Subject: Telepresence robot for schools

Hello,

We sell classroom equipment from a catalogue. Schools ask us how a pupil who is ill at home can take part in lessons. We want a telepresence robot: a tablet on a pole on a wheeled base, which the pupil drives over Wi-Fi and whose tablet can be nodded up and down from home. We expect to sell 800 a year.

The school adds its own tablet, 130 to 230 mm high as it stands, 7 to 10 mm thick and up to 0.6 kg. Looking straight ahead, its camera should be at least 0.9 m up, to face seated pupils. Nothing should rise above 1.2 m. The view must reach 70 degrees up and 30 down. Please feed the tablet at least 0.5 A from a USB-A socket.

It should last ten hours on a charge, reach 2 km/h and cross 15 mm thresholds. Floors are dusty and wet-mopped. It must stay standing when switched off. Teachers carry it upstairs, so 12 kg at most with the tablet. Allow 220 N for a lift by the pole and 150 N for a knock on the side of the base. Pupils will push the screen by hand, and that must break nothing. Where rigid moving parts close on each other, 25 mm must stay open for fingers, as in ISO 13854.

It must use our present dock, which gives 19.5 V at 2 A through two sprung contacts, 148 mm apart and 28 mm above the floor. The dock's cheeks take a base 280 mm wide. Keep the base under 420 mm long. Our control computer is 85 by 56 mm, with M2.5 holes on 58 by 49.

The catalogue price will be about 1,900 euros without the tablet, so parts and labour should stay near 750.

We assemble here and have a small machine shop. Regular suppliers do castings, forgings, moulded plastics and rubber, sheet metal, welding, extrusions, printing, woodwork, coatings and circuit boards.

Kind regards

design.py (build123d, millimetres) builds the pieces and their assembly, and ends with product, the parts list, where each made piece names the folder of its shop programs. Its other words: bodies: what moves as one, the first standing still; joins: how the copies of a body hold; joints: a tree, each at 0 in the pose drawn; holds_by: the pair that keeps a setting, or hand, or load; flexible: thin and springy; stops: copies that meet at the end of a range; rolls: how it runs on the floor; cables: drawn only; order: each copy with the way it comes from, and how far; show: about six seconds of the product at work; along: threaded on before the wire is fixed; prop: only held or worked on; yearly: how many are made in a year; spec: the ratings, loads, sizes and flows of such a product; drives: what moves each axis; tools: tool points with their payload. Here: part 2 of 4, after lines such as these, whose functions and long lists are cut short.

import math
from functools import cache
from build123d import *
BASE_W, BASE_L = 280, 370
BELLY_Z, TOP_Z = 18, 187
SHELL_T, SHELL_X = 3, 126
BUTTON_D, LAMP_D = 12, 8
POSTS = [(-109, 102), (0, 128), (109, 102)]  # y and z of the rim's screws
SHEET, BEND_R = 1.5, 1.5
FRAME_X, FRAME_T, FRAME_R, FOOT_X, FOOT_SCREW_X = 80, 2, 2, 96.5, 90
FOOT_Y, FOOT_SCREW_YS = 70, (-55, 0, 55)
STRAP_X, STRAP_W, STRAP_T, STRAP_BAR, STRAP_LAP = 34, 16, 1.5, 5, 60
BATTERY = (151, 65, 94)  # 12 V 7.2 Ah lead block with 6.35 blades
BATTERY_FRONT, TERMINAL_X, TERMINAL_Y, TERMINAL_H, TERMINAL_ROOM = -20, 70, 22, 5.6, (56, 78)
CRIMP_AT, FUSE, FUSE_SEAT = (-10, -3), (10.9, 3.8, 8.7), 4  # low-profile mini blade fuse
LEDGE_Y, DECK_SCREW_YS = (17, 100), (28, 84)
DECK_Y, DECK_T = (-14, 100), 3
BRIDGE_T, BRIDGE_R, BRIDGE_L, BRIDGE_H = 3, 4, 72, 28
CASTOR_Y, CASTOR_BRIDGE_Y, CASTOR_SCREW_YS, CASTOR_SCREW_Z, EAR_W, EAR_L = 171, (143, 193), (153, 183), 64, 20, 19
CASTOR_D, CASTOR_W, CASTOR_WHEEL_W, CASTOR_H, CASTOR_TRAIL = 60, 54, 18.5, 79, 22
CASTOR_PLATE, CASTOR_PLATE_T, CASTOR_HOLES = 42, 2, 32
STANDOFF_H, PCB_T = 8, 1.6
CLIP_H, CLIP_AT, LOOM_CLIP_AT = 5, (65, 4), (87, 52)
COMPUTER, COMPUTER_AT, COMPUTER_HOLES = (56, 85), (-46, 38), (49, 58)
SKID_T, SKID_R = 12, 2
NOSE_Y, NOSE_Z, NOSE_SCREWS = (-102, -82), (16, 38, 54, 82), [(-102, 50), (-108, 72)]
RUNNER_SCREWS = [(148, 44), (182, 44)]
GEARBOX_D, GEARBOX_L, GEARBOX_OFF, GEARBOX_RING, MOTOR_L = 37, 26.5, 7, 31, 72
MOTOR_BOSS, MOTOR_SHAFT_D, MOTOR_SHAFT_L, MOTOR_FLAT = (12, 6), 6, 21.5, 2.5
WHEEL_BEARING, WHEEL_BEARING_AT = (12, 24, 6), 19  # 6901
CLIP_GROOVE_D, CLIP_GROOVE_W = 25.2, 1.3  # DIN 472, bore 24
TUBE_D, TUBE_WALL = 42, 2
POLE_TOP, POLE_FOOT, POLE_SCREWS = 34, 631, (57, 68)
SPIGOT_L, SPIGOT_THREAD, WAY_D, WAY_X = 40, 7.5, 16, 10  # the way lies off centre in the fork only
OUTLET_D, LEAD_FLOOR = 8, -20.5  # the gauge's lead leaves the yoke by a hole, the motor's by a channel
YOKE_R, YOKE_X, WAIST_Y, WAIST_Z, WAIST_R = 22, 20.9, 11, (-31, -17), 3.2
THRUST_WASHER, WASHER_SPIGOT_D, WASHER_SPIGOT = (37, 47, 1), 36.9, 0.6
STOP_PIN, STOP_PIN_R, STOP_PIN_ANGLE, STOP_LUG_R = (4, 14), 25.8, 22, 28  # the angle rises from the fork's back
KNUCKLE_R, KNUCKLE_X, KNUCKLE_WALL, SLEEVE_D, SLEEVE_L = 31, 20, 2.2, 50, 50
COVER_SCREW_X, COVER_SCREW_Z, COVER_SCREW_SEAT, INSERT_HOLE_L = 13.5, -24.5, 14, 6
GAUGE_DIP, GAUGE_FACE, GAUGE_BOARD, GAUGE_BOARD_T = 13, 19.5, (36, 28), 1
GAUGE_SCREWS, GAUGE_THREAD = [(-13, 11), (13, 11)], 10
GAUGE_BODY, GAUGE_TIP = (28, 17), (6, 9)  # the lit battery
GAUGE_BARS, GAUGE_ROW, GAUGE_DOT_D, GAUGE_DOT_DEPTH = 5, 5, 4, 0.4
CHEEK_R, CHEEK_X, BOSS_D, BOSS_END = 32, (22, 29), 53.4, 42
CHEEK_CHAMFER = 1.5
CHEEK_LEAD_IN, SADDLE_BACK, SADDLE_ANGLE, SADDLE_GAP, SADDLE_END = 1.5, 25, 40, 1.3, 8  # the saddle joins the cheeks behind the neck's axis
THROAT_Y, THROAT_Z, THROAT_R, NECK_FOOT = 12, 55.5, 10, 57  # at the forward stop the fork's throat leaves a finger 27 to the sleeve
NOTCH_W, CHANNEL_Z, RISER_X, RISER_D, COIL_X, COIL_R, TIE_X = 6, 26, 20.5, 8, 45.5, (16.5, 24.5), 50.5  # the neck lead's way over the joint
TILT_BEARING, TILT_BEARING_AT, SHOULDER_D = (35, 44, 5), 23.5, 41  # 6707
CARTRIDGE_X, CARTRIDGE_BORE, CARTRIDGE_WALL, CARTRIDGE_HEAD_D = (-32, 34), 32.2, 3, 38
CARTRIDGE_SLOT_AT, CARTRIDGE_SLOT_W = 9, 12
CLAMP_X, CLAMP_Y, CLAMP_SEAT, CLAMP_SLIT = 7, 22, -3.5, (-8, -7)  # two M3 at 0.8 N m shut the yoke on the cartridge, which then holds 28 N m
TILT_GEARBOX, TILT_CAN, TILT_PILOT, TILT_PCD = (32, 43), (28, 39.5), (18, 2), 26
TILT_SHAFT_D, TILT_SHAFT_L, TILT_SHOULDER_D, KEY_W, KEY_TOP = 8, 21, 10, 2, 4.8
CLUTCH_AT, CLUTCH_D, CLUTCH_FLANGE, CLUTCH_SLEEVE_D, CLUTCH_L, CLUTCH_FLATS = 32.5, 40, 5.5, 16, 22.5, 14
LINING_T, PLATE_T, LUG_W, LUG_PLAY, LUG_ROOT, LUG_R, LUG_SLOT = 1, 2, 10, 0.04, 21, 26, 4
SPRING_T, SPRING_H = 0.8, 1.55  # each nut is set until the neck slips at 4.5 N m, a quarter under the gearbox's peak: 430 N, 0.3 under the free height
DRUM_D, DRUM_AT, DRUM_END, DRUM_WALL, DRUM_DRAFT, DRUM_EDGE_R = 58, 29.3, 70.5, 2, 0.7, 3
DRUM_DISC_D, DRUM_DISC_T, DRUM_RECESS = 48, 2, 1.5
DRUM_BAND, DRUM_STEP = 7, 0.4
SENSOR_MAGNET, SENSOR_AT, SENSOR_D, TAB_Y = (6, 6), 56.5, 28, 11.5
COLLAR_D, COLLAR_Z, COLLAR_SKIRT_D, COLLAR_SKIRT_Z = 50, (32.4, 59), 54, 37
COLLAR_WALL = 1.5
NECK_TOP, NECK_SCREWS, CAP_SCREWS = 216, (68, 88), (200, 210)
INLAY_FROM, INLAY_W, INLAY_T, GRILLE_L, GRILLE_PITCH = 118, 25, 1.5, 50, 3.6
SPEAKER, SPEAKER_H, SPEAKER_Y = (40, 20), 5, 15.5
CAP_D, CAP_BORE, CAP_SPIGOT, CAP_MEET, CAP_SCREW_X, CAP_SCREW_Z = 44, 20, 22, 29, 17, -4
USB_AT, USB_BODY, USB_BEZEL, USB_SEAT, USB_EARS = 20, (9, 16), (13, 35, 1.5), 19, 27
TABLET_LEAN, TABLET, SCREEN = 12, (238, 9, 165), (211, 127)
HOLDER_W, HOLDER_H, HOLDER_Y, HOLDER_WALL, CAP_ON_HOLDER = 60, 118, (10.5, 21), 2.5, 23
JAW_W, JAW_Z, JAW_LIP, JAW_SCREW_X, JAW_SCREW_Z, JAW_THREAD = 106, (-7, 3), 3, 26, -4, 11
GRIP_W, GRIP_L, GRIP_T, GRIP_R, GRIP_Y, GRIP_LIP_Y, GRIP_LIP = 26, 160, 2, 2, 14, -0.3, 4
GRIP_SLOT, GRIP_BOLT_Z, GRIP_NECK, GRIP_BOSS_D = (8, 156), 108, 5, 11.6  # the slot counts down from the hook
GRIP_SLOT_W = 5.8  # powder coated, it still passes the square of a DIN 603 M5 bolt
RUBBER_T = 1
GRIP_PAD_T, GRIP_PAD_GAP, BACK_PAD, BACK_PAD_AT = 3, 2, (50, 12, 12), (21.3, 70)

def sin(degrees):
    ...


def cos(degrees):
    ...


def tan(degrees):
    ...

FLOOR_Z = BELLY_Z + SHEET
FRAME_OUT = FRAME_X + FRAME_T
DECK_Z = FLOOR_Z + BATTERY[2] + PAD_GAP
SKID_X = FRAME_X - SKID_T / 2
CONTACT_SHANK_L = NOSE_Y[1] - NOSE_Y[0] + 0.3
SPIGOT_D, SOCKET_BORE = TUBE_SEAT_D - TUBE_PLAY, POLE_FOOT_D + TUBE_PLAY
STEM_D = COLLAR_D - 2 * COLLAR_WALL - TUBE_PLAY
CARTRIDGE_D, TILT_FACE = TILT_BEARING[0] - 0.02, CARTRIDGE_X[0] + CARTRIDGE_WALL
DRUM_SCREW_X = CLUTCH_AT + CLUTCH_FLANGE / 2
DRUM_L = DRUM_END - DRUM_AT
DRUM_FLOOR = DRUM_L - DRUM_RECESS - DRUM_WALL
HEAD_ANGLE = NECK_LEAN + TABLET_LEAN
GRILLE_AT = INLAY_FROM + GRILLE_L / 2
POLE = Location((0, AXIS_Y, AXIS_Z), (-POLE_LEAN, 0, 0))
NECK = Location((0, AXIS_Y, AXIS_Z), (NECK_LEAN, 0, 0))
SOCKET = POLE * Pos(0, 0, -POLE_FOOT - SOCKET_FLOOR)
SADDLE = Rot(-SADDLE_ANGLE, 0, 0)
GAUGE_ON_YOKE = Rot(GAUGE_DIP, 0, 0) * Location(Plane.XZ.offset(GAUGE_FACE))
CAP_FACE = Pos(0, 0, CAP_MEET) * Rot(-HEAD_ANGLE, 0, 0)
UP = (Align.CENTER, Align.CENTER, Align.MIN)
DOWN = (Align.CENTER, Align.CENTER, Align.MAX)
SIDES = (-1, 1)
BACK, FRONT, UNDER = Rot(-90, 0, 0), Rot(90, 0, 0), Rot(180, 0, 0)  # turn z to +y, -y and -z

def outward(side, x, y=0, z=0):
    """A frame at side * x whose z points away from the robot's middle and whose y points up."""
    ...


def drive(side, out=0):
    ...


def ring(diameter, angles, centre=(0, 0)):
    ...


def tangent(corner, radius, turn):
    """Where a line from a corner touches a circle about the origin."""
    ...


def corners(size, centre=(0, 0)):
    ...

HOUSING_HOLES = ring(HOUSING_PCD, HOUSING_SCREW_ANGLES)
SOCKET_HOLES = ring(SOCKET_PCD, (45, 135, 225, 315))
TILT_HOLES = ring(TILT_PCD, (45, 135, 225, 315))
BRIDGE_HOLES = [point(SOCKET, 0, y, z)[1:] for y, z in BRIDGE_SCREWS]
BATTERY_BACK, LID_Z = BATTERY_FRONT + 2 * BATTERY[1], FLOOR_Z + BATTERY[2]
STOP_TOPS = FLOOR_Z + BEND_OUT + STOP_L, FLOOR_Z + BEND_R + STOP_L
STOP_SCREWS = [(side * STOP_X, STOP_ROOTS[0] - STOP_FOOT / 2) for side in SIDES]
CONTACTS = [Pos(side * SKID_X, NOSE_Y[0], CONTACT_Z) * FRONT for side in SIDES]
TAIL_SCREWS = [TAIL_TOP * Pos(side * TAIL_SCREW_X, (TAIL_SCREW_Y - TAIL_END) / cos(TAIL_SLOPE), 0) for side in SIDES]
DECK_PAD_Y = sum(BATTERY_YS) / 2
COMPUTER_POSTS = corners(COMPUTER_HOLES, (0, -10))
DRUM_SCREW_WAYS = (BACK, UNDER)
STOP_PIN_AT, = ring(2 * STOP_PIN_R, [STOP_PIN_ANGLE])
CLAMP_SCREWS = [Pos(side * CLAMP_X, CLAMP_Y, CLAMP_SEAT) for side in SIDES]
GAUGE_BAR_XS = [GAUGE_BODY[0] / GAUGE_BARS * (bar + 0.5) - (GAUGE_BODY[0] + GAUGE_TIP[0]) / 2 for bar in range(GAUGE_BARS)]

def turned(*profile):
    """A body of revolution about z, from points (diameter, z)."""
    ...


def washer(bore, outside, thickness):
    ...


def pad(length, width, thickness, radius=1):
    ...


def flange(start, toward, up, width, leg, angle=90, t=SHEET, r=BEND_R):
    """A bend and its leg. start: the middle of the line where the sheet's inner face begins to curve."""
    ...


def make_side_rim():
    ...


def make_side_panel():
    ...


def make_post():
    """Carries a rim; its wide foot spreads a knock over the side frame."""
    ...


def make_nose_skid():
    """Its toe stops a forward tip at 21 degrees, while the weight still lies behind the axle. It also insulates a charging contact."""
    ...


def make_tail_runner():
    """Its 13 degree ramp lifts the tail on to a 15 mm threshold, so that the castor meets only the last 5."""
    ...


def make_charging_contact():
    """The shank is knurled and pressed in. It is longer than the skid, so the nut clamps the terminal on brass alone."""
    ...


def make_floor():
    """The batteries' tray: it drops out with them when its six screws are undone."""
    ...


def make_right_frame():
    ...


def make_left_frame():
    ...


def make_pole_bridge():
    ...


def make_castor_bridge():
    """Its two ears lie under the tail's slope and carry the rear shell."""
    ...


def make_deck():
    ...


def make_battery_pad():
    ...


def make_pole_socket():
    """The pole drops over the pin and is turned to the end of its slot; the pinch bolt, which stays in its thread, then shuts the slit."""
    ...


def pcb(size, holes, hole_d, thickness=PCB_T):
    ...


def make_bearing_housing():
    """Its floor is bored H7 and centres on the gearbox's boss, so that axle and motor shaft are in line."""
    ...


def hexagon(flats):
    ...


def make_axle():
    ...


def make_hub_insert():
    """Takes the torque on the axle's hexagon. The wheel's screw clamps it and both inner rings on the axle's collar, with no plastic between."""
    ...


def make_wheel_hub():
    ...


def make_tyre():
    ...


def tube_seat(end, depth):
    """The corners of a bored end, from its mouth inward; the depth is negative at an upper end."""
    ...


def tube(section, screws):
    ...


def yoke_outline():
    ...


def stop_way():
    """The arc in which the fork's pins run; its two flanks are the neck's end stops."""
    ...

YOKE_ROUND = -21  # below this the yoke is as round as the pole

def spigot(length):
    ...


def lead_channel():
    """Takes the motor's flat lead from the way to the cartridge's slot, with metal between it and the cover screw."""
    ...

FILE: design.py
def make_yoke():
    with BuildPart() as yoke:
        with BuildSketch(Plane.YZ):
            add(yoke_outline())
            add(stop_way(), mode=Mode.SUBTRACT)
        extrude(amount=YOKE_X, both=True)
        with Locations(outward(1, 0)):  # centres the thrust washers
            Cylinder(WASHER_SPIGOT_D / 2, 2 * (YOKE_X + WASHER_SPIGOT))
        with Locations(Pos(0, 0, YOKE_ROUND) * UNDER):
            add(washer(TUBE_D, 2 * TUBE_D, POLE_TOP), mode=Mode.SUBTRACT)
        with Locations(Pos(0, 0, -POLE_TOP) * UNDER):
            add(spigot(SPIGOT_L))
        with Locations(outward(1, 0)):
            Cylinder(TILT_BEARING[0] / 2, 3 * YOKE_X, mode=Mode.SUBTRACT)
        Cylinder(WAY_D / 2, POLE_TOP + SPIGOT_L, align=DOWN, mode=Mode.SUBTRACT)
        with BuildSketch(Plane.YZ):
            add(lead_channel())
        extrude(amount=2 * YOKE_X, mode=Mode.SUBTRACT)
        with Locations((0, 0, CLAMP_SLIT[0])):
            Box(3 * YOKE_X, 2 * STOP_LUG_R, CLAMP_SLIT[1] - CLAMP_SLIT[0], align=(Align.CENTER, Align.MIN, Align.MIN), mode=Mode.SUBTRACT)
        with Locations(CLAMP_SCREWS):
            Cylinder(6 / 2, YOKE_R, align=UP, mode=Mode.SUBTRACT)
            Cylinder(3.4 / 2, CLAMP_SEAT - CLAMP_SLIT[0], align=DOWN, mode=Mode.SUBTRACT)
            Cylinder(3 / 2, CLAMP_SEAT - WAIST_Z[1], align=DOWN, mode=Mode.SUBTRACT)  # M3
        with Locations([Pos(0, SPIGOT_D / 2, -s) * BACK for s in POLE_SCREWS]):
            Cylinder(4 / 2, SPIGOT_THREAD, align=DOWN, mode=Mode.SUBTRACT)  # M4
        with Locations(Pos(0, 0, sum(WAIST_Z) / 2) * FRONT):
            Cylinder(OUTLET_D / 2, 2 * WAIST_Y, align=UP, mode=Mode.SUBTRACT)
        with Locations([Pos(side * COVER_SCREW_X, 0, COVER_SCREW_Z) * BACK for side in SIDES]):
            Cylinder(3.4 / 2, 3 * WAIST_Y, mode=Mode.SUBTRACT)
        with Locations([GAUGE_ON_YOKE * Pos(x, y, 0) for x, y in GAUGE_SCREWS]):
            Cylinder(2 / 2, GAUGE_THREAD, align=DOWN, mode=Mode.SUBTRACT)  # M2
    return yoke.part


def cartridge_slot():
    with BuildSketch() as slot:
        with Locations((0, CARTRIDGE_SLOT_AT)):
            RectangleRounded(CARTRIDGE_SLOT_W, CARTRIDGE_X[1], 4.2, align=(Align.CENTER, Align.MIN))
    return slot.sketch


def make_motor_cartridge():
    """The hinge pin of the neck, which holds the tilt motor. Its z is the robot's x."""
    (start, end), outside = CARTRIDGE_X, CARTRIDGE_D
    head = -TILT_BEARING_AT - TILT_BEARING[2]
    with BuildPart() as cartridge:
        add(turned((TILT_PILOT[0], start), (CARTRIDGE_HEAD_D, start), (CARTRIDGE_HEAD_D, head), (outside, head), (outside, end - 3), (outside - 1.6, end),
                   (CARTRIDGE_BORE, end), (CARTRIDGE_BORE, TILT_FACE), (TILT_PILOT[0], TILT_FACE)))
        with Locations([Pos(x, y, start) * UNDER for x, y in TILT_HOLES]):
            CounterSinkHole(3.4 / 2, 6.9 / 2, CARTRIDGE_WALL + 0.1, 90)
        with BuildSketch(Plane.XZ):  # open at its end, so that it slides over the lead, which is laid first
            add(cartridge_slot())
        extrude(amount=outside, mode=Mode.SUBTRACT)
    return cartridge.part


def knuckle_body(wall):
    with BuildPart() as body:
        Cylinder(KNUCKLE_R - wall, 2 * SLEEVE_D, rotation=(0, 90, 0))
        Cylinder(SLEEVE_D / 2 - wall, SLEEVE_L + 5, align=DOWN, rotation=(0, 0, 90))
    return body.part


def knuckle_room():
    """All that a knuckle cover leaves free on its inner side, with 1 degree of draft; the cover lies toward -y."""
    lean = 2 * KNUCKLE_R * tan(1)
    with BuildPart() as room:
        add(knuckle_body(KNUCKLE_WALL))
        with BuildPart(mode=Mode.SUBTRACT):  # the lip that closes on the pole
            with Locations(Location((0, 0, KNUCKLE_WALL - SLEEVE_L), (1, 0, 0)) * UNDER):
                Cylinder(SLEEVE_D, 10, align=UP)
            Cylinder(TUBE_D / 2 + 0.25, 3 * SLEEVE_L, mode=Mode.SUBTRACT)
        with BuildPart():  # the fork's cheeks
            Cylinder(CHEEK_R + 0.6, 2 * SLEEVE_D, rotation=(0, 90, 0))
            with BuildSketch():
                Polygon(*[(side * (KNUCKLE_X - y / (2 * KNUCKLE_R) * lean), y) for side, y in ((-1, 40), (-1, -40), (1, -40), (1, 40))], align=None)
            extrude(amount=SLEEVE_L, both=True, mode=Mode.SUBTRACT)
        with Locations(Location((0, 0, -SLEEVE_L), (1, 0, 0))):
            Box(SLEEVE_D + 10, SLEEVE_D + 10, 10, align=DOWN)
    return room.part


def knuckle_half(boss_d):
    with BuildPart() as half:
        add(knuckle_body(0))
        add(knuckle_room(), mode=Mode.SUBTRACT)
        split(bisect_by=Plane.XZ)
        with BuildPart():
            with Locations([Pos(side * COVER_SCREW_X, -WAIST_Y, COVER_SCREW_Z) * FRONT for side in SIDES]):
                Cone(boss_d / 2, boss_d / 2 + 0.3, 15, align=UP)
            add(knuckle_body(KNUCKLE_WALL / 2), mode=Mode.INTERSECT)
    return half.part


def gauge_prism(play):
    """The battery sign, drawn through the front of the knuckle with 1 degree of draft."""
    length = GAUGE_BODY[0] + GAUGE_TIP[0]
    with BuildPart() as prism:
        with BuildSketch(Plane.XZ.offset(KNUCKLE_R + 1)):
            with Locations((-length / 2 - play, -KNUCKLE_R * sin(GAUGE_DIP))):
                RectangleRounded(GAUGE_BODY[0] + 2 * play, GAUGE_BODY[1] + 2 * play, 1.5, align=(Align.MIN, Align.CENTER))
                RectangleRounded(length + 2 * play, GAUGE_TIP[1] + 2 * play, 1.5, align=(Align.MIN, Align.CENTER))
        extrude(amount=-9, taper=1)
    return prism.part


def make_knuckle_front():
    with BuildPart() as cover:
        add(knuckle_half(7.4))
        add(gauge_prism(0.12), mode=Mode.SUBTRACT)
        with Locations([Pos(side * COVER_SCREW_X, -WAIST_Y, COVER_SCREW_Z) * FRONT for side in SIDES]):
            Cone(4.02 / 2, 3.9 / 2, INSERT_HOLE_L, align=UP, mode=Mode.SUBTRACT)  # inserts M3
    return cover.part


def cover_screw_holes():
    seat = COVER_SCREW_SEAT - WAIST_Y
    with BuildPart() as holes:
        with Locations([Pos(side * COVER_SCREW_X, -WAIST_Y, COVER_SCREW_Z) * FRONT for side in SIDES]):
            add(turned((0, 0), (3.4, 0), (3.4, seat), (5.9, seat), (6.3, 16), (0, 16)))
    return holes.part


def make_knuckle_back():
    with BuildPart() as cover:
        add(knuckle_half(8.2))
        add(cover_screw_holes(), mode=Mode.SUBTRACT)
    return cover.part


def gauge_dots():
    """A shallow round facet over each LED."""
    spots = [(x, row * GAUGE_ROW) for x in GAUGE_BAR_XS for row in (-1, 0, 1)] + [(GAUGE_BODY[0] / 2 - 0.5, 0)]
    with BuildPart() as dots:
        with Locations([Pos(x, 0, z - KNUCKLE_R * sin(GAUGE_DIP)) * FRONT for x, z in spots]):
            Cylinder(GAUGE_DOT_D / 2, KNUCKLE_R + 1, align=UP)
        Cylinder(KNUCKLE_R - GAUGE_DOT_DEPTH, SLEEVE_D, rotation=(0, 90, 0), mode=Mode.SUBTRACT)
    return dots.part


def make_gauge_lens():
    with BuildPart() as lens:
        add(gauge_prism(0))
        Cylinder(KNUCKLE_R, SLEEVE_D, rotation=(0, 90, 0), mode=Mode.INTERSECT)
        Cylinder(KNUCKLE_R - KNUCKLE_WALL, SLEEVE_D, rotation=(0, 90, 0), mode=Mode.SUBTRACT)
        add(gauge_dots(), mode=Mode.SUBTRACT)
    return lens.part


def make_gauge_board():
    return pcb(GAUGE_BOARD, GAUGE_SCREWS, 2.2, GAUGE_BOARD_T)


def make_sensor_board():
    with BuildPart() as board:
        Cylinder(SENSOR_D / 2, PCB_T, align=UP)
        with Locations([(side * TAB_Y, 0) for side in SIDES]):
            Hole(2.2 / 2)
    return board.part


# ---- The moving half of the tilt joint
def cheek_outline():
    corner = (SADDLE_BACK, CHEEK_R)
    with BuildSketch() as outline:
        Circle(CHEEK_R)
        Polygon((0, 0), tangent(corner, CHEEK_R, -1), corner, (0, CHEEK_R), align=None)
    return outline.sketch


FORK_SEAT_D, FORK_MOUTH_D = TILT_BEARING[1] - 0.02, TILT_BEARING[1] + 1  # N7
FORK_MOUTH_AT, FORK_SEAT_CHAMFER, LUG_ANGLE = TILT_BEARING_AT + TILT_BEARING[2] + 0.5, 0.4, 45
STOP_PIN_HOLE = STOP_PIN[0] - 0.02


def fork_stem():
    """Rises behind the throat, inside the collar, and reaches forward to the neck tube's spigot."""
    with BuildPart() as stem:
        with Locations((0, 0, CHEEK_R)):
            Cylinder(STEM_D / 2, NECK_FOOT - CHEEK_R, align=UP)
        with BuildSketch(Plane.YZ):
            with Locations((THROAT_Y, THROAT_Z)):
                RectangleRounded(STEM_D, THROAT_Z, THROAT_R, align=(Align.MAX, Align.MAX))
        extrude(amount=STEM_D, both=True, mode=Mode.SUBTRACT)
        with Locations((0, 0, NECK_FOOT)):
            add(spigot(SPIGOT_L))
    return stem.part


def make_fork():
    seat, mouth, edge, gap = FORK_SEAT_D, FORK_MOUTH_AT, FORK_SEAT_CHAMFER, 2 * CHEEK_X[0]
    with BuildPart() as fork:
        with BuildSketch(Plane.YZ):
            add(cheek_outline())
        extrude(amount=CHEEK_X[1], both=True)
        chamfer(fork.faces().filter_by(Plane.YZ).edges(), CHEEK_CHAMFER)
        with Locations(SADDLE * Pos(0, 0, KNUCKLE_R + SADDLE_GAP)):  # the saddle lies 1.3 to 3.3 off the knuckle, too close for a finger
            Box(gap, 3 * CHEEK_R, 3 * CHEEK_R, align=DOWN, mode=Mode.SUBTRACT)
        with BuildSketch(Plane(SADDLE)):  # blunts its rear edge
            with Locations((0, SADDLE_END)):
                RectangleRounded(gap, CHEEK_R, THROAT_R, align=(Align.CENTER, Align.MIN))
        extrude(amount=2 * CHEEK_R, mode=Mode.SUBTRACT)
        add(fork_stem())
        for side in SIDES:
            with Locations(SADDLE * Location((side * CHEEK_X[0], 0, -CHEEK_R), (0, 45, 0))):  # guides the yoke and its washers in
                Box(CHEEK_LEAD_IN / cos(45), CHEEK_R, CHEEK_LEAD_IN / cos(45), mode=Mode.SUBTRACT)
            with Locations(outward(side, 0)):
                add(turned((0, CHEEK_X[1]), (BOSS_D, CHEEK_X[1]), (BOSS_D, BOSS_END - 0.5), (BOSS_D - 1, BOSS_END), (0, BOSS_END)))
                add(turned((0, 0), (SHOULDER_D, 0), (SHOULDER_D, TILT_BEARING_AT), (seat, TILT_BEARING_AT), (seat, mouth - edge), (seat + 2 * edge, mouth),
                           (FORK_MOUTH_D, mouth), (FORK_MOUTH_D, BOSS_END), (0, BOSS_END)), mode=Mode.SUBTRACT)
            with Locations(outward(side, CHEEK_X[1], *STOP_PIN_AT)):  # the stop pin is pressed in through a notch in the boss
                Cylinder(STOP_PIN_HOLE / 2, CHEEK_X[1] - CHEEK_X[0], align=DOWN, mode=Mode.SUBTRACT)
                Box(3 * NOTCH_W, NOTCH_W, BOSS_END, rotation=(0, 0, side * STOP_PIN_ANGLE), align=UP, mode=Mode.SUBTRACT)
            with Locations([Pos(side * DRUM_SCREW_X, 0, 0) * turn for turn in DRUM_SCREW_WAYS]):
                Cylinder(3 / 2, CHEEK_R, align=UP, mode=Mode.SUBTRACT)  # M3
        with Locations((WAY_X, 0, THROAT_Z - THROAT_R)):
            Cylinder(WAY_D / 2, 2 * SPIGOT_L, align=UP, mode=Mode.SUBTRACT)  # cable way
        with Locations(outward(1, CHEEK_X[1], 0, CHANNEL_Z)):  # the neck's lead comes from the right drum through boss and cheek
            Box(NOTCH_W, 3 * NOTCH_W, BOSS_END, align=UP, mode=Mode.SUBTRACT)
            Cylinder(NOTCH_W / 2, CHEEK_X[1] - CHEEK_X[0], align=DOWN, mode=Mode.SUBTRACT)
        with Locations((RISER_X, 0, CHANNEL_Z)):  # and rises in a groove, clear of the knuckle
            Cylinder(RISER_D / 2, 2 * SPIGOT_L, align=UP, mode=Mode.SUBTRACT)
        with Locations(Pos(-DRUM_SCREW_X, 0, 0) * FRONT):  # the clutch's grub screw and its key pass here
            Cylinder(4 / 2, CHEEK_R, align=UP, mode=Mode.SUBTRACT)
        with Locations([Pos(0, SPIGOT_D / 2, s) * BACK for s in NECK_SCREWS]):
            Cylinder(4 / 2, SPIGOT_THREAD, align=DOWN, mode=Mode.SUBTRACT)  # M4
        with Locations(outward(-1, BOSS_END) * Rot(0, 0, LUG_ANGLE)):  # for the lugs of the clutch disc
            Box(2 * CHEEK_R, LUG_W, LUG_SLOT, align=DOWN, mode=Mode.SUBTRACT)
    return fork.part


def make_clutch_hub():
    sleeve = CLUTCH_SLEEVE_D
    with BuildPart() as hub:
        add(turned((TILT_SHAFT_D, 0), (CLUTCH_D, 0), (CLUTCH_D, CLUTCH_FLANGE), (sleeve, CLUTCH_FLANGE), (sleeve, CLUTCH_L - 1), (sleeve - 2, CLUTCH_L), (TILT_SHAFT_D, CLUTCH_L)))
        with Locations([(0, side * (CLUTCH_FLATS + sleeve) / 2, CLUTCH_FLANGE) for side in SIDES]):
            Box(sleeve, sleeve, CLUTCH_L, align=UP, mode=Mode.SUBTRACT)
        Box(KEY_TOP + 0.2, KEY_W, CLUTCH_L, align=(Align.MIN, Align.CENTER, Align.MIN), mode=Mode.SUBTRACT)
        with Locations(Pos(0, 0, CLUTCH_FLANGE / 2) * Rot(0, 90, 0)):  # the grub screw bears on the key
            Cylinder(3 / 2, CLUTCH_D, align=UP, mode=Mode.SUBTRACT)  # M3
    return hub.part


def clutch_disc_blank():
    with BuildPart() as disc:
        with BuildSketch():
            Circle(CLUTCH_D / 2)
            RectangleRounded(2 * LUG_R, LUG_W + 0.3, 1)
            Circle(CLUTCH_SLEEVE_D / 2 + 0.2, mode=Mode.SUBTRACT)
        extrude(amount=PLATE_T)
    return disc.part


def make_clutch_disc():
    """The flanks of its lugs are ground to the fork's slots."""
    with BuildPart() as disc:
        add(clutch_disc_blank())
        with Locations(corners((2 * LUG_ROOT + LUG_W, 2 * LUG_W - LUG_PLAY))):
            Box(LUG_W, LUG_W, PLATE_T, align=UP, mode=Mode.SUBTRACT)
    return disc.part


def make_pressure_plate():
    with BuildPart() as plate:
        with BuildSketch():
            Circle(CLUTCH_D / 2)
            with BuildSketch(mode=Mode.SUBTRACT):
                Circle(CLUTCH_SLEEVE_D / 2 + 0.15)
                Rectangle(CLUTCH_D, CLUTCH_FLATS + 0.3, mode=Mode.INTERSECT)
        extrude(amount=PLATE_T)
    return plate.part


def drum_blank():
    band, slope = DRUM_L - DRUM_BAND, 2 * tan(DRUM_DRAFT)
    band_d, end_d, bore = DRUM_D - band * slope, DRUM_D - DRUM_L * slope - 2 * DRUM_STEP, DRUM_D - 2 * DRUM_WALL
    floor_d, post, seat = bore - DRUM_FLOOR * slope, DRUM_FLOOR - SENSOR_MAGNET[1] + 0.5, SENSOR_MAGNET[0] + 0.1
    with BuildPart() as drum:
        add(turned((bore, 0), (DRUM_D, 0), (band_d, band), (band_d - 2 * DRUM_STEP, band), (end_d, DRUM_L), (DRUM_DISC_D + 0.5, DRUM_L), (DRUM_DISC_D + 0.4, DRUM_L - DRUM_RECESS),
                   (0, DRUM_L - DRUM_RECESS), (0, DRUM_FLOOR), (seat, DRUM_FLOOR), (seat + 0.12, post), (seat + 2.4, post), (seat + 2.6, DRUM_FLOOR), (floor_d, DRUM_FLOOR)))
        circles = drum.edges().filter_by(GeomType.CIRCLE)
        outer, inner = (circles.filter_by(lambda e: abs(e.radius - d / 2) < 0.001) for d in (end_d, floor_d))
        fillet(outer, DRUM_EDGE_R)
        fillet(inner, 1)
    return drum.part


DRUM_HOLES = [Pos(0, 0, DRUM_SCREW_X - DRUM_AT) * turn for turn in (Rot(0, 90, 0), FRONT)]


def make_drum():
    with BuildPart() as drum:
        add(drum_blank())
        with Locations(DRUM_HOLES):
            Cylinder(3.4 / 2, DRUM_D, align=UP, mode=Mode.SUBTRACT)
    return drum.part


def make_drum_disc():
    with BuildPart() as disc:
        Cylinder(DRUM_DISC_D / 2, DRUM_DISC_T, align=UP)
    return disc.part


# ---- Neck
def make_collar():
    """A soft, hollow boot over the fork's throat: it folds away from a finger."""
    (hem, top), wall, skirt, lip = COLLAR_Z, 2 * COLLAR_WALL, COLLAR_SKIRT_D, TUBE_D + 0.3
    low, high, inner = COLLAR_SKIRT_Z, COLLAR_SKIRT_Z + (skirt - COLLAR_D) / 2, COLLAR_WALL * tan(45 / 2)
    with BuildPart() as collar:
        add(turned((skirt - wall, hem), (skirt, hem), (skirt, low), (COLLAR_D, high), (COLLAR_D, top), (lip, top), (lip, NECK_FOOT), (COLLAR_D - wall, NECK_FOOT),
                   (COLLAR_D - wall, high - inner), (skirt - wall, low - inner)))
        fillet(collar.edges().filter_by(GeomType.CIRCLE).group_by(Axis.Z)[-1].sort_by(SortBy.RADIUS)[-1], COLLAR_WALL)
    return collar.part


NECK_WINDOW = (GRILLE_L - 4, INLAY_W - 4)


def oval(size, start, end, taper=0):
    """An upright oval at the grille, drawn through the front of the neck between two distances from its axis."""
    with BuildPart() as body:
        with BuildSketch(Plane.XZ.offset(start)):
            with Locations((0, GRILLE_AT)):
                SlotOverall(*size, rotation=90)
        extrude(amount=end - start, taper=taper)
    return body.part


def make_neck_tube():
    with BuildPart() as neck:
        add(tube([(TUBE_D, NECK_FOOT), (TUBE_D, NECK_TOP), *tube_seat(NECK_TOP, -CAP_SPIGOT), *tube_seat(NECK_FOOT, SPIGOT_L)[::-1]], NECK_SCREWS + CAP_SCREWS))
        add(oval(NECK_WINDOW, 0, TUBE_D), mode=Mode.SUBTRACT)
    return neck.part


def grille_holes():
    rows = int((GRILLE_L - 10) / GRILLE_PITCH / cos(30) / 2)
    spots = [((k + j % 2 / 2) * GRILLE_PITCH, j * GRILLE_PITCH * cos(30)) for j in range(-rows, rows + 1) for k in range(-3, 3)]
    straight = (SPEAKER[0] - SPEAKER[1]) / 2
    return [(x, GRILLE_AT + z) for x, z in spots if math.hypot(x, max(abs(z) - straight, 0)) < SPEAKER[1] / 2 - 2.6]


def make_neck_inlay():
    outside, length = TUBE_D / 2 + INLAY_T, NECK_TOP - INLAY_FROM
    with BuildPart() as inlay:
        with BuildSketch(Plane.XZ.offset(16)):
            with Locations((0, INLAY_FROM + INLAY_W / 2)):
                Circle(INLAY_W / 2)
                Rectangle(INLAY_W, length - INLAY_W / 2, align=(Align.CENTER, Align.MIN))
        extrude(amount=8, taper=1)
        split(bisect_by=Plane.XY.offset(NECK_TOP - 0.3), keep=Keep.BOTTOM)
        Cylinder(outside, 2 * NECK_TOP + 2, mode=Mode.INTERSECT)
        Cylinder(TUBE_D / 2 + 0.03, 2 * NECK_TOP + 2, mode=Mode.SUBTRACT)
        with BuildPart():  # the grille lies deeper, and locates the inlay in the tube's window
            add(oval([size - 0.4 for size in NECK_WINDOW], outside, 15, 1))
            Cylinder(TUBE_D / 2 + 0.5, 2 * NECK_TOP, mode=Mode.INTERSECT)
            Cylinder(TUBE_D / 2 - 0.8, 2 * NECK_TOP, mode=Mode.SUBTRACT)
        with BuildPart(mode=Mode.SUBTRACT):
            add(oval([size - 1.6 for size in NECK_WINDOW], outside + 1, 15, 1))
            Cylinder(outside - 0.8, 2 * NECK_TOP, mode=Mode.SUBTRACT)
        with BuildPart():  # the loudspeaker's seat
            add(oval(SPEAKER, TUBE_D / 2, SPEAKER_Y, 1))
            add(oval([size - 2.8 for size in SPEAKER], SPEAKER_Y, outside, 1), mode=Mode.SUBTRACT)
            Cylinder(TUBE_D / 2 - 0.4, 2 * NECK_TOP, mode=Mode.INTERSECT)
        with Locations([Pos(x, 0, z) * FRONT for x, z in grille_holes()]):
            Cylinder(1.6 / 2, TUBE_D, align=UP, mode=Mode.SUBTRACT)
    return inlay.part


CAP_L = CAP_MEET + CAP_D / 2 / tan(HEAD_ANGLE) - 2
CAP_HOLES = [CAP_FACE * Pos(side * CAP_SCREW_X, 0, CAP_SCREW_Z) * FRONT for side in SIDES]
USB_PLACE = Pos(0, USB_SEAT, USB_AT) * BACK
USB_HOLES = [(0, side * USB_EARS / 2) for side in SIDES]


def make_neck_cap():
    with BuildPart() as cap:
        Cylinder(CAP_D / 2, CAP_L, align=UP)
        with Locations(UNDER):
            add(spigot(CAP_SPIGOT))
        Hole(CAP_BORE / 2)
        split(bisect_by=Plane(CAP_FACE * BACK))
        with Locations(CAP_HOLES):
            Cylinder(4 / 2, 10, align=DOWN, mode=Mode.SUBTRACT)  # M4
        with Locations([Pos(0, 0, s - NECK_TOP) * BACK for s in CAP_SCREWS]):
            Cylinder(4 / 2, CAP_D, align=UP, mode=Mode.SUBTRACT)  # M4
        with BuildSketch(Plane(USB_PLACE)):  # flat and window for the USB socket
            Rectangle(CAP_D, USB_BEZEL[1] + 1)
        extrude(amount=5, mode=Mode.SUBTRACT)
        with BuildSketch(Plane(USB_PLACE)):
            RectangleRounded(*USB_BODY, 2.1)
        extrude(amount=-USB_SEAT, mode=Mode.SUBTRACT)
        with Locations([USB_PLACE * Pos(x, y) for x, y in USB_HOLES]):
            Cylinder(3 / 2, USB_SEAT, align=DOWN, mode=Mode.SUBTRACT)  # M3
    return cap.part


# ---- Head: y counts back from the tablet's face, z up from its lower edge
HOLDER_FLOOR = HOLDER_Y[1] - HOLDER_WALL
HOLDER_HOLES = [(side * CAP_SCREW_X, CAP_ON_HOLDER + CAP_SCREW_Z, 4.5) for side in SIDES] + [(side * JAW_SCREW_X, JAW_SCREW_Z, 3.4) for side in SIDES]
HOLDER_HOLES += [(0, GRIP_BOLT_Z, 7.6), (0, CAP_ON_HOLDER, 12)]


def holder_block(wall, back, below=0):
    """The holder's outline less a wall, drawn from its front to a depth with 1 degree of draft."""
    with BuildPart() as block:
        with BuildSketch(Plane.XZ.offset(-HOLDER_Y[0])) as plan:
            with Locations((0, JAW_Z[0] - below)):
                Rectangle(HOLDER_W - 2 * wall, HOLDER_H - JAW_Z[0] + below - wall, align=(Align.CENTER, Align.MIN))
            fillet(plan.vertices().group_by(Axis.Y)[-1], 10 - wall)
        extrude(amount=HOLDER_Y[0] - back, taper=1)
    return block.part


def holder_notches():
    """Room for the jaw and for the grip."""
    with BuildPart() as notches:
        for z, width, height, back in ((JAW_Z[1] - 19.7, 2 * HOLDER_W, 20.4, HOLDER_FLOOR), (HOLDER_H - 5, GRIP_W + 0.8, 10, GRIP_Y + GRIP_T)):
            with BuildSketch(Plane.XZ.offset(-HOLDER_Y[0])):
                with Locations((0, z)):
                    Rectangle(width, height, align=(Align.CENTER, Align.MIN))
            extrude(amount=HOLDER_Y[0] - back, taper=1)
    return notches.part


def make_holder():
    with BuildPart() as holder:
        add(holder_block(0, HOLDER_Y[1]))
        add(holder_block(HOLDER_WALL, HOLDER_FLOOR, 5), mode=Mode.SUBTRACT)
        add(holder_notches(), mode=Mode.SUBTRACT)
        for x, top in ((8, GRIP_Y + GRIP_T), (GRIP_W / 2 + 1.1, HOLDER_Y[0] + 1)):  # rails and guides of the grip
            with BuildSketch(Plane.XZ.offset(-HOLDER_FLOOR - 0.5)):
                with Locations([(side * x, 36) for side in SIDES]):
                    Rectangle(1.5, HOLDER_H - 37.5, align=(Align.CENTER, Align.MIN))
            extrude(amount=HOLDER_FLOOR + 0.5 - top, taper=0.7)
        with Locations(Pos(0, GRIP_Y + GRIP_T, GRIP_BOLT_Z) * BACK):  # the bolt clamps the grip on this boss
            Cone(GRIP_BOSS_D / 2, GRIP_BOSS_D / 2 + 0.1, HOLDER_FLOOR + 0.5 - GRIP_Y - GRIP_T, align=UP)
        for x, z, diameter in HOLDER_HOLES:
            with Locations(Pos(x, HOLDER_Y[1], z) * FRONT):
                Cylinder(diameter / 2, HOLDER_Y[1] - GRIP_Y, align=UP, mode=Mode.SUBTRACT)
    return holder.part


def jaw_outline():
    with BuildSketch() as plan:
        with Locations((0, -JAW_LIP)):
            Rectangle(JAW_W, HOLDER_FLOOR + JAW_LIP, align=(Align.CENTER, Align.MIN))
        fillet(plan.vertices(), 3)
    return plan.sketch


def jaw_notch():
    """The grip's shank passes here when it holds a small device."""
    with BuildSketch() as plan:
        with Locations((0, GRIP_Y - 0.5)):
            RectangleRounded(GRIP_W + 10, 12, 4.2, align=(Align.CENTER, Align.MIN))
    return plan.sketch


def make_jaw():
    with BuildPart() as jaw:
        with BuildSketch(Plane.XY.offset(JAW_Z[0])):
            add(jaw_outline())
            add(jaw_notch(), mode=Mode.SUBTRACT)
        extrude(amount=JAW_Z[1] - JAW_Z[0])
        with Locations((0, 0, -RUBBER_T)):  # takes a tablet 7 to 10 thick
            Box(2 * JAW_W, HOLDER_Y[0], 10, align=(Align.CENTER, Align.MIN, Align.MIN), mode=Mode.SUBTRACT)
        with Locations([Pos(side * JAW_SCREW_X, HOLDER_FLOOR, JAW_SCREW_Z) * BACK for side in SIDES]):
            Cylinder(3 / 2, JAW_THREAD, align=DOWN, mode=Mode.SUBTRACT)  # M3
    return jaw.part


def make_jaw_pad():
    return pad(JAW_W - 6, HOLDER_Y[0] - 1, RUBBER_T)


def make_grip_pad():
    """Firm sponge: squeezed by a third, it keeps about 20 N on the tablet's edge."""
    return pad(GRIP_W - 2, GRIP_HOOK - 1, GRIP_PAD_T)


def make_back_pad():
    """Soft foam: it presses the tablet forward on the lips of jaw and grip."""
    return pad(*BACK_PAD, 2)


GRIP_HOOK = GRIP_Y - GRIP_LIP_Y - 2 * GRIP_R
GRIP_TOP = TABLET[2] + GRIP_PAD_GAP  # the hook's underside
GRIP_RISE = GRIP_BOLT_Z - GRIP_NECK / 2 - (GRIP_TOP - GRIP_SLOT[1])
HOOK = Pos(0, (GRIP_Y + GRIP_LIP_Y) / 2, 0)


def make_grip():
    """Slides in the holder; its hook presses the tablet into the jaw, and its lip keeps it from falling forward."""
    with BuildPart() as grip:
        with Locations(HOOK):
            Box(GRIP_W, GRIP_HOOK, GRIP_T, align=UP)
        add(flange((0, GRIP_LIP_Y + GRIP_R, 0), (0, -1, 0), (0, 0, -1), GRIP_W, GRIP_LIP, t=GRIP_T, r=GRIP_R))
        add(flange((0, GRIP_Y - GRIP_R, 0), (0, 1, 0), (0, 0, -1), GRIP_W, GRIP_L - GRIP_R, t=GRIP_T, r=GRIP_R))
        fillet(grip.edges().filter_by(Axis.Y).filter_by(lambda e: min(abs(e.center().Z + z) for z in (GRIP_L, GRIP_R + GRIP_LIP)) < 0.01), 3)
        with Locations((0, GRIP_Y, -GRIP_SLOT[0])):
            Box(GRIP_SLOT_W, 3 * GRIP_T, GRIP_SLOT[1] - GRIP_SLOT[0], align=DOWN, mode=Mode.SUBTRACT)
    return grip.part


# ---- Bought units
def make_tablet():
    with BuildPart() as tablet:
        with BuildSketch(Plane.XZ):
            RectangleRounded(TABLET[0], TABLET[2], 6, align=(Align.CENTER, Align.MIN))
        extrude(amount=-TABLET[1])
        fillet(tablet.faces().sort_by(Axis.Y)[-1].edges(), 2.5)
        with Locations(Pos(0, 0, TABLET[2] / 2) * BACK):
            Box(*SCREEN, 1, align=UP, mode=Mode.SUBTRACT)
        with Locations(Pos(0, 0, TABLET[2] - 9) * BACK):  # camera
            Cylinder(1.5, 0.4, align=UP, mode=Mode.SUBTRACT)
    return tablet.part


def make_screen():
    with BuildPart() as screen:
        Box(*SCREEN, 1, align=UP)
    return screen.part


def make_battery():
    with BuildPart() as battery:
        Box(*BATTERY, align=UP)
        fillet(battery.edges(), 2.5)
        with Locations([(TERMINAL_X, side * TERMINAL_Y, BATTERY[2]) for side in SIDES]):
            Box(2, 6.35, TERMINAL_H + 0.4, align=(Align.MIN, Align.CENTER, Align.MIN))
            with Locations((-4, 0, TERMINAL_H)):
                Box(8, 6.35, 0.8)
    return battery.part


def make_receptacle():
    """For a blade 6.35 x 0.8, in its insulating sleeve; the lead leaves sideways, low on the lid."""
    with BuildPart() as receptacle:
        Box(12, 9, 4, align=(Align.MAX, Align.CENTER, Align.CENTER))
        with Locations(Pos(CRIMP_AT[0], 0, CRIMP_AT[1]) * BACK):
            Cylinder(2.2, 9)
        Box(8, 6.35, 0.72, align=(Align.MAX, Align.CENTER, Align.CENTER), mode=Mode.SUBTRACT)
    return receptacle.part


FUSE_PLACE = Pos(-5.5, 0, FUSE_SEAT)


def make_fuse_holder():
    """A receptacle with the fuse between blade and lead, so that no wire lies ahead of it."""
    with BuildPart() as holder:
        add(make_receptacle())
        with Locations(FUSE_PLACE * Pos(0, 0, -2)):
            Box(FUSE[0] + 2.1, 9, FUSE[2] - 1, align=UP)
        with Locations(FUSE_PLACE):
            Box(FUSE[0] - 0.04, *FUSE[1:], align=UP, mode=Mode.SUBTRACT)
    return holder.part


def make_fuse():
    return pad(*FUSE, 0.5)


def make_strap():
    """Over both batteries; each end goes round the bar of a stop and is pressed back on itself."""
    t, radius = STRAP_T, 2.5
    with BuildPart() as strap:
        with BuildSketch(Plane.YZ):
            with Locations((DECK_PAD_Y, LID_Z + t)):
                RectangleRounded(2 * BATTERY[1] + 2 * t, 2 * BATTERY[2], radius + t, align=(Align.CENTER, Align.MAX))
            with Locations((DECK_PAD_Y, LID_Z)):
                RectangleRounded(2 * BATTERY[1], 2 * BATTERY[2], radius, align=(Align.CENTER, Align.MAX), mode=Mode.SUBTRACT)
            with Locations((DECK_PAD_Y, STOP_TOPS[0])):
                Rectangle(BASE_L, BASE_L, align=(Align.CENTER, Align.MAX), mode=Mode.SUBTRACT)
            for side, face, top in zip(SIDES, (BATTERY_FRONT, BATTERY_BACK), STOP_TOPS):
                low, out = top - STRAP_BAR, t + SHEET
                eye = [(0, low - t), (out + t, low - t), (out + t, top + t), (2 * t, top + 4 * t), (2 * t, top + STRAP_LAP), (0, top + STRAP_LAP)]
                bar = [(t, low), (out, low), (out, top + t / 2), (t, top + 3.5 * t)]
                for points, mode in ((eye, Mode.ADD), (bar, Mode.SUBTRACT)):
                    Polygon(*[(face + side * y, z) for y, z in points[::side]], align=None, mode=mode)
        extrude(amount=STRAP_W / 2, both=True)
    return strap.part

def make_cable_clip():
    with BuildPart() as clip:
        Box(13, 13, 1.5, align=UP)
        with Locations(Pos(0, 3, CLIP_H) * FRONT):
            add(washer(6, 8, 6))
    return clip.part


def make_wheel_motor():
    with BuildPart() as motor:
        with Locations((0, -GEARBOX_OFF, 0)):
            Cylinder(GEARBOX_D / 2, GEARBOX_L, align=DOWN)
            Cylinder(34.5 / 2, MOTOR_L - 14, align=DOWN)
            Cylinder(32 / 2, MOTOR_L, align=DOWN)  # encoder cap
        Cylinder(MOTOR_BOSS[0] / 2 - 0.015, MOTOR_BOSS[1], align=UP)
        Cylinder(MOTOR_SHAFT_D / 2 + 0.02, 12, mode=Mode.SUBTRACT)
        with Locations(ring(GEARBOX_RING, range(30, 360, 60), (0, -GEARBOX_OFF))):
            Cylinder(3 / 2, 3.5, align=DOWN, mode=Mode.SUBTRACT)  # a screw may enter by 3
    return motor.part


def make_wheel_motor_shaft():
    with BuildPart() as shaft:
        add(turned((0, -5.9), (MOTOR_SHAFT_D - 0.03, -5.9), (MOTOR_SHAFT_D - 0.03, MOTOR_SHAFT_L - 0.4), (MOTOR_SHAFT_D - 0.8, MOTOR_SHAFT_L), (0, MOTOR_SHAFT_L)))
        with Locations((0, MOTOR_FLAT, 6.5)):
            Box(8, 4, MOTOR_SHAFT_L, align=(Align.CENTER, Align.MIN, Align.MIN), mode=Mode.SUBTRACT)
    return shaft.part


def make_tilt_motor():
    with BuildPart() as motor:
        Cylinder(TILT_GEARBOX[0] / 2, TILT_GEARBOX[1], align=UP)
        Cylinder(TILT_CAN[0] / 2, TILT_GEARBOX[1] + TILT_CAN[1], align=UP)
        Cylinder(TILT_PILOT[0] / 2 - 0.03, TILT_PILOT[1], align=DOWN)
        Cylinder(TILT_SHOULDER_D / 2 + 0.02, 16, mode=Mode.SUBTRACT)
        with Locations(TILT_HOLES):
            Cylinder(3 / 2, 6, align=UP, mode=Mode.SUBTRACT)
        with Locations([(side * TAB_Y, 0, 0) for side in SIDES]):  # terminals, with a shoulder for the sensor board
            Box(0.5, 3.6, SENSOR_AT - TILT_FACE, align=UP)
            Box(0.5, 2, SENSOR_AT - TILT_FACE + PCB_T + 1, align=UP)
    return motor.part


def make_tilt_motor_shaft():
    shoulder, journal = CLUTCH_AT + TILT_FACE, TILT_SHAFT_D - 0.02  # the clutch hub stops on the shoulder
    with BuildPart() as shaft:
        add(turned((0, -7.9), (TILT_SHOULDER_D - 0.03, -7.9), (TILT_SHOULDER_D - 0.03, shoulder), (journal, shoulder), (journal, TILT_SHAFT_L - 0.4), (journal - 0.8, TILT_SHAFT_L), (0, TILT_SHAFT_L)))
        with Locations((0, 0, shoulder + 0.5)):
            Box(KEY_TOP, KEY_W, 14, align=(Align.MIN, Align.CENTER, Align.MIN))  # h9, tight in the hub's P9 keyway
    return shaft.part


def bearing_rings(bore, outside, width):
    """The inner ring, and the outer ring with its seals."""
    land, seal, edge = bore + 0.32 * (outside - bore), outside - 0.3 * (outside - bore), 0.3
    inner = [(bore, edge), (bore + 2 * edge, 0), (land, 0)]
    outer = [(land + 0.04, edge), (seal, edge), (seal, 0), (outside - 2 * edge, 0), (outside, edge)]
    return [turned(*half, *[(d, width - z) for d, z in half[::-1]]) for half in (inner, outer)]


def make_circlip():
    with BuildPart() as clip:
        add(washer(20.4, CLIP_GROOVE_D, 1.2))
        Box(5, CLIP_GROOVE_D, 4, align=(Align.CENTER, Align.MIN, Align.CENTER), mode=Mode.SUBTRACT)
    return clip.part


def make_disc_spring():
    return turned((16.3, SPRING_H - SPRING_T), (31.5, 0), (31.5, SPRING_T), (16.3, SPRING_H))


def make_castor_plate():
    with BuildPart() as plate:
        Box(CASTOR_PLATE, CASTOR_PLATE, CASTOR_PLATE_T, align=DOWN)
        fillet(plate.edges().filter_by(Axis.Z), 4)
        with GridLocations(CASTOR_HOLES, CASTOR_HOLES, 2, 2):
            Hole(5 / 2)
        Cylinder(15, 9, align=DOWN)  # ball race
        Cylinder(4, 36, align=DOWN)
    return plate.part


CASTOR_AXLE = Location((CASTOR_TRAIL, 0, CASTOR_D / 2 - CASTOR_H), (90, 0, 0))


def make_castor_hood():
    gap = CASTOR_W - 2 * CASTOR_WHEEL_W
    with BuildPart() as hood:
        with BuildSketch(Plane(CASTOR_AXLE)):
            Circle(CASTOR_D / 2 + 3)
            with Locations((0, 18)):  # the hood ends high, so that the wheels meet a threshold first
                Rectangle(3 * CASTOR_D, 3 * CASTOR_D, align=(Align.CENTER, Align.MAX), mode=Mode.SUBTRACT)
        extrude(amount=CASTOR_W / 2 - 0.5, both=True)
        with Locations((0, 0, -9.2)):
            Cylinder(gap / 2 + 1.5, CASTOR_D / 2, align=DOWN)
        with Locations(CASTOR_AXLE):
            Cylinder(14, gap)
            with Locations((-CASTOR_TRAIL / 2 + 3, 0, 0)):
                Box(CASTOR_TRAIL, 23, gap, align=(Align.CENTER, Align.MIN, Align.CENTER))
            with Locations([(0, 0, side * (CASTOR_W + gap) / 4) for side in SIDES]):
                Cylinder(CASTOR_D / 2 + 1, CASTOR_WHEEL_W, mode=Mode.SUBTRACT)
            Cylinder(3, CASTOR_W - 8)
        Cylinder(4.1, 36.2, align=DOWN, mode=Mode.SUBTRACT)
    return hood.part


def make_castor_wheel():
    width = CASTOR_WHEEL_W - 0.3
    with BuildPart() as wheel:
        Cylinder(CASTOR_D / 2, width, align=DOWN)
        fillet(wheel.edges().filter_by(GeomType.CIRCLE), 2.5)
        with Locations((0, 0, -1.5)):
            add(washer(14, 43, 2), mode=Mode.SUBTRACT)
        with Locations((0, 0, -3.9)):
            Cylinder(3.1, width, align=DOWN, mode=Mode.SUBTRACT)
    return wheel.part


def make_computer():
    with BuildPart() as computer:
        add(pcb(COMPUTER, COMPUTER_POSTS, 2.7))
        for x, y, *size in [(19, 35, 13.5, 17.5, 16), (1, 35, 13.5, 17.5, 16), (-17.5, 33, 16, 21, 13.5),  # USB and network
                            (-23, -10, 11, 15, 6.5), (24.5, -10, 5, 51, 8.5), (2, -15, 14, 14, 2.5), (-25, -31, 6, 8, 3)]:  # HDMI, header, processor, supply
            with Locations((-x, y, PCB_T)):
                Box(*size, align=UP)
    return computer.part


def make_button():
    return turned((0, -23), (6, -23), (6, -18), (11, -18), (11, -12), (BUTTON_D, -12), (BUTTON_D, 0), (14, 0), (14, 0.7), (12.4, 1.5), (9.2, 1.5), (9.2, 1), (9, 1), (9, 1.8), (0, 1.8))


def make_lamp():
    return turned((0, -18), (7, -18), (7, -16), (LAMP_D, -16), (LAMP_D, 0), (10, 0), (10, 1), (9, 1.5), (5, 1.5), (3.6, 2.2), (0, 2.5))


def make_usb_socket():
    """USB-A, on a flange with two ears."""
    with BuildPart() as socket:
        with BuildSketch():
            RectangleRounded(*USB_BEZEL[:2], 4)
            with Locations(USB_HOLES):
                Circle(3.2 / 2, mode=Mode.SUBTRACT)
        extrude(amount=USB_BEZEL[2])
        with BuildSketch():
            RectangleRounded(USB_BODY[0] - 0.5, USB_BODY[1] - 0.5, 2.1)
        extrude(amount=-14)
        with Locations((0, 0, USB_BEZEL[2])):
            Box(5.1, 12.5, 10, align=DOWN, mode=Mode.SUBTRACT)
            with Locations((1, 0, -1)):
                Box(1.8, 11, 9, align=DOWN)
    return socket.part


def make_carriage_bolt():
    with BuildPart() as bolt:
        add(turned((0, -20), (5, -20), (5, 0), (13, 0), (13, 0.6), (9, 2.3), (4, 3.1), (0, 3.2)))
        Box(GRIP_NECK, GRIP_NECK, 3.5, align=DOWN)
    return bolt.part


def make_knurled_nut():
    return turned((5, 0), (10, 0), (10, 6.5), (20, 6.5), (20, 11.5), (5, 11.5))


HEADS = {"ISO7380": {3: (5.7, 1.65, 2), 4: (7.6, 2.2, 2.5), 5: (9.5, 2.75, 3)}, "ISO4762": {3: (5.5, 3, 2.5), 4: (7, 4, 3), 5: (8.5, 5, 4)},
         "ISO7045": {2: (4, 1.6, 1.2), 2.5: (5, 2.1, 1.5)}, "ISO10642": {3: (6.72, 1.86, 2)}, "ISO4026": {3: (3, 0, 1.5), 4: (4, 0, 2)}}  # across, high, key


@cache
def make_screw(standard, d, length):
    across, high, key = HEADS[standard][d]
    shank = [(0, -length), (0.77 * d, -length), (d, 0.12 * d - length)]
    head = {"ISO4762": [(d, 0), (across, 0), (across, high), (0, high)], "ISO10642": [(d, -high), (across, 0), (0, 0)], "ISO4026": [(d, 0), (0, 0)]}.get(
        standard, [(d, 0), (across, 0), (across, 0.15 * high), (0.9 * across, 0.45 * high), (0.7 * across, 0.8 * high), (0.45 * across, high), (0, high)])
    with BuildPart() as screw:
        add(turned(*shank, *head))
        with BuildSketch(Plane.XY.offset(head[-1][1])):
            RegularPolygon(key / 2, 6, major_radius=False)
        extrude(amount=-0.4 * d, mode=Mode.SUBTRACT)
    return screw.part


@cache
def make_nut(d, flats, height):
    with BuildPart() as nut:
        with BuildSketch():
            add(hexagon(flats))
            Circle(d / 2, mode=Mode.SUBTRACT)
        extrude(amount=height)
    return nut.part


def make_lock_nut(d, flats, height, overall):
    with BuildPart() as nut:
        add(make_nut(d, flats, height))
        add(turned((d, height), (0.94 * flats, height), (0.94 * flats, overall - 0.5), (0.8 * flats, overall), (d, overall)))
    return nut.part


def make_insert():
    return turned((3, 0), (4, 0), (4, -4), (3, -4))


def make_clinch_nut(d, body):
    return turned((d, -0.9), (d + 1.4, -0.9), (d + 1.4, 0), (body, 0), (body, 2), (d, 2))


def make_pin(d, length):
    return turned((0, 0), (d - 0.8, 0), (d, 0.4), (d, length - 0.4), (d - 0.8, length), (0, length))


def make_panel_socket(size, plug, sheet):
    """Snaps into a sheet from above; the plug comes from below."""
    (length, width, height), barb = size, -sheet - 0.1
    with BuildPart() as socket:
        with Locations((0, 0, 3)):
            Box(*size, align=DOWN)
        Box(length + 4, width + 3, 1.5, align=UP)
        with BuildSketch(Plane.XZ):
            Polygon((-length / 2 - 0.65, barb), (-length / 2, barb - 3), (length / 2, barb - 3), (length / 2 + 0.65, barb), align=None)
        extrude(amount=width / 4, both=True)
        with Locations((0, 0, -sheet)):
            Box(plug[0] - 0.04, *plug[1:], align=DOWN, mode=Mode.SUBTRACT)
            with Locations((0, -plug[1] / 2)):
                Box(4, 1.2, height, align=DOWN, mode=Mode.SUBTRACT)
    return socket.part


def make_plug(size):
    with BuildPart() as plug:
        Box(*size, align=DOWN)
        with Locations((0, -size[1] / 2)):  # key
            Box(3.8, 1, size[2], align=DOWN)
    return plug.part


def make_speaker():
    with BuildPart() as speaker:
        with BuildSketch():
            SlotOverall(*SPEAKER, rotation=90)
        extrude(amount=-SPEAKER_H / 2)
        Cylinder(SPEAKER[1] / 3, SPEAKER_H, align=DOWN)  # magnet
        with BuildSketch():
            SlotOverall(*[size - 3 for size in SPEAKER], rotation=90)
        extrude(amount=-1.2, mode=Mode.SUBTRACT)
    return speaker.part


def make_cable_tie():
    """Round the tilt motor's can, over a flat lead above and one below."""
    radius, corner = TILT_CAN[0] / 2, Vector(2, TILT_CAN[0] / 2 + 1.6)
    x, y = tangent((corner.X, corner.Y), radius, -1)
    with BuildSketch() as inside:
        Circle(radius)
        Polygon(*[(side * u, side * v) for side in SIDES for u, v in ((x, y), (corner.X, corner.Y), (-corner.X, corner.Y), (-x, y))], align=None)
    with BuildPart() as tie:
        with BuildSketch():
            add(inside.sketch)
            offset(amount=1)
            with Locations((radius + 2, 0)):
                Rectangle(3.5, 4.5)
            add(inside.sketch, mode=Mode.SUBTRACT)
        extrude(amount=2.5)
    return tie.part


def make_ring_terminal():
    with BuildPart() as terminal:
        add(washer(4.3, 8, 0.8))
        with Locations((3, 0, 0)):
            Box(6, 3.5, 0.8, align=(Align.MIN, Align.CENTER, Align.MIN))
        with Locations(Location((8, 0, 2.2), (0, 90, 0))):
            Cylinder(2.2, 9, align=UP)
    return terminal.part


def make_cable_bush():
    return turned((5.5, -3), (OUTLET_D - 0.6, -3), (OUTLET_D + 0.3, -2.2), (OUTLET_D + 0.3, 0), (10, 0), (10, 1), (6.5, 1), (5.5, 0.4))


def make_magnet(diameter, height):
    with BuildPart() as magnet:
        Cylinder(diameter / 2, height, align=UP)
    return magnet.part


def clutch(out):
    """A place on the clutch's axis, so far out from the hub's inner face; key and grub screw lie toward its +x."""
    return NECK * outward(-1, CLUTCH_AT + out)


LINING_AT = (CLUTCH_FLANGE, CLUTCH_FLANGE + LINING_T + PLATE_T)
SPRING_AT = LINING_AT[1] + LINING_T + PLATE_T
ON_AXIS = POLE * outward(1, 0)
DRUM_TURNS = {-1: -90, 1: 0}
STUDS = [place * Pos(0, 0, -CONTACT_SHANK_L) * UNDER * Rot(0, 0, -90) for place in CONTACTS]
SPEAKER_PLACE = NECK * Pos(0, -SPEAKER_Y, GRILLE_AT) * FRONT
DRUM_SCREW_R = DRUM_D / 2 - (DRUM_SCREW_X - DRUM_AT - 2.85) * tan(DRUM_DRAFT)

if __name__ == "__main__":
    rim, side_panel, housing, axle, hub, tyre, drum, drum_disc = (make() for make in (make_side_rim, make_side_panel, make_bearing_housing, make_axle, make_wheel_hub, make_tyre, make_drum, make_drum_disc))
    battery, battery_pad, motor, motor_shaft, castor_wheel, contact = (make() for make in (make_battery, make_battery_pad, make_wheel_motor, make_wheel_motor_shaft, make_castor_wheel, make_charging_contact))
    button, lamp, circlip, terminal, back_pad, strap = (make() for make in (make_button, make_lamp, make_circlip, make_ring_terminal, make_back_pad, make_strap))
    post, receptacle, cable_clip, nose_skid, tail_runner, hub_insert = (make() for make in (make_post, make_receptacle, make_cable_clip, make_nose_skid, make_tail_runner, make_hub_insert))
    clinch_nut, large_clinch_nut, stop_pin, fuse_holder, fuse = make_clinch_nut(4, 7.9), make_clinch_nut(5, 8.7), make_pin(*STOP_PIN), make_fuse_holder(), make_fuse()
    wheel_rings, tilt_rings = bearing_rings(*WHEEL_BEARING), bearing_rings(*TILT_BEARING)
    wheel_bearings = [drive(side, WHEEL_BEARING_AT + k * WHEEL_BEARING[2]) for side in SIDES for k in (0, 1)]
    posts = [(side, y, z) for side in SIDES for y, z in POSTS]
    feet = [(side * FOOT_SCREW_X, y) for side in SIDES for y in FOOT_SCREW_YS]
    ledges = [(side * FOOT_SCREW_X, y) for side in SIDES for y in DECK_SCREW_YS]
    arms = [(side, y) for side in SIDES for y in CASTOR_SCREW_YS]
    skid_screws = [(side, y, z) for side in SIDES for y, z in NOSE_SCREWS + RUNNER_SCREWS]
    assembly = Compound(children=[
        Location() * make_floor(),  # Floor-1
        Location() * make_left_frame(),  # Left frame-1
        Location() * make_right_frame(),  # Right frame-1
        SOCKET * make_pole_bridge(),  # Pole bridge-1
        SOCKET * make_pole_socket(),  # Pole socket-1
        Location() * make_castor_bridge(),  # Castor bridge-1
        Pos(0, 0, DECK_Z) * make_deck(),  # Deck-1
        *[Pos(x, y, FLOOR_Z + FRAME_T) * clinch_nut for x, y in feet],  # Clinch nut
        *[Pos(x, y, DECK_Z - FRAME_T) * UNDER * clinch_nut for x, y in ledges],  # Clinch nut
        *[drive(side) * Pos(x, y) * UNDER * clinch_nut for side in SIDES for x, y in HOUSING_HOLES],  # Clinch nut
        *[outward(side, FRAME_X - BRIDGE_T, y, CASTOR_SCREW_Z) * UNDER * clinch_nut for side, y in arms],  # Clinch nut
        *[Pos(x, y, FLOOR_Z + SHEET) * clinch_nut for x, y in STOP_SCREWS],  # Clinch nut
        *[outward(side, FRAME_OUT, y, z) * clinch_nut for side, y, z in skid_screws],  # Clinch nut
        *[place * Pos(0, 0, -SHELL_T - BRIDGE_T) * UNDER * clinch_nut for place in TAIL_SCREWS],  # Clinch nut
        *[Pos(side * SKID_X, 0, 0) * nose_skid for side in SIDES],  # Nose skid
        *[Pos(side * SKID_X, 0, 0) * tail_runner for side in SIDES],  # Tail runner
        *[outward(side, FRAME_X - SKID_T, y, z) * UNDER * make_screw("ISO7380", 4, 16) for side, y, z in skid_screws],  # Skid screw
        *[Pos(x, y, BELLY_Z) * UNDER * make_screw("ISO7380", 4, 6) for x, y in feet + STOP_SCREWS],  # Floor screw
        *[Pos(x, y, DECK_Z + DECK_T) * make_screw("ISO7380", 4, 8) for x, y in ledges],  # Chassis screw
        *[outward(side, FRAME_OUT, y, CASTOR_SCREW_Z) * make_screw("ISO7380", 4, 8) for side, y in arms],  # Chassis screw
        *[outward(side, FRAME_X, y, z) * UNDER * washer(4.3, 12, 1) for side, y, z in posts],  # Post washer
        *[outward(side, FRAME_X - 1, y, z) * UNDER * make_screw("ISO7380", 4, 10) for side, y, z in posts],  # Post screw
        *[outward(side, FRAME_OUT, y, z) * post for side, y, z in posts],  # Post
        *[outward(side, FRAME_OUT, y, z) * make_screw("ISO7380", 5, 8) for side in SIDES for y, z in BRIDGE_HOLES],  # Bridge screw
        *[outward(side, FRAME_X - BRIDGE_T, y, z) * UNDER * large_clinch_nut for side in SIDES for y, z in BRIDGE_HOLES],  # Bridge nut
        *[SOCKET * Pos(x, y, -BRIDGE_T) * UNDER * make_screw("ISO7380", 5, 10) for x, y in SOCKET_HOLES],  # Socket screw
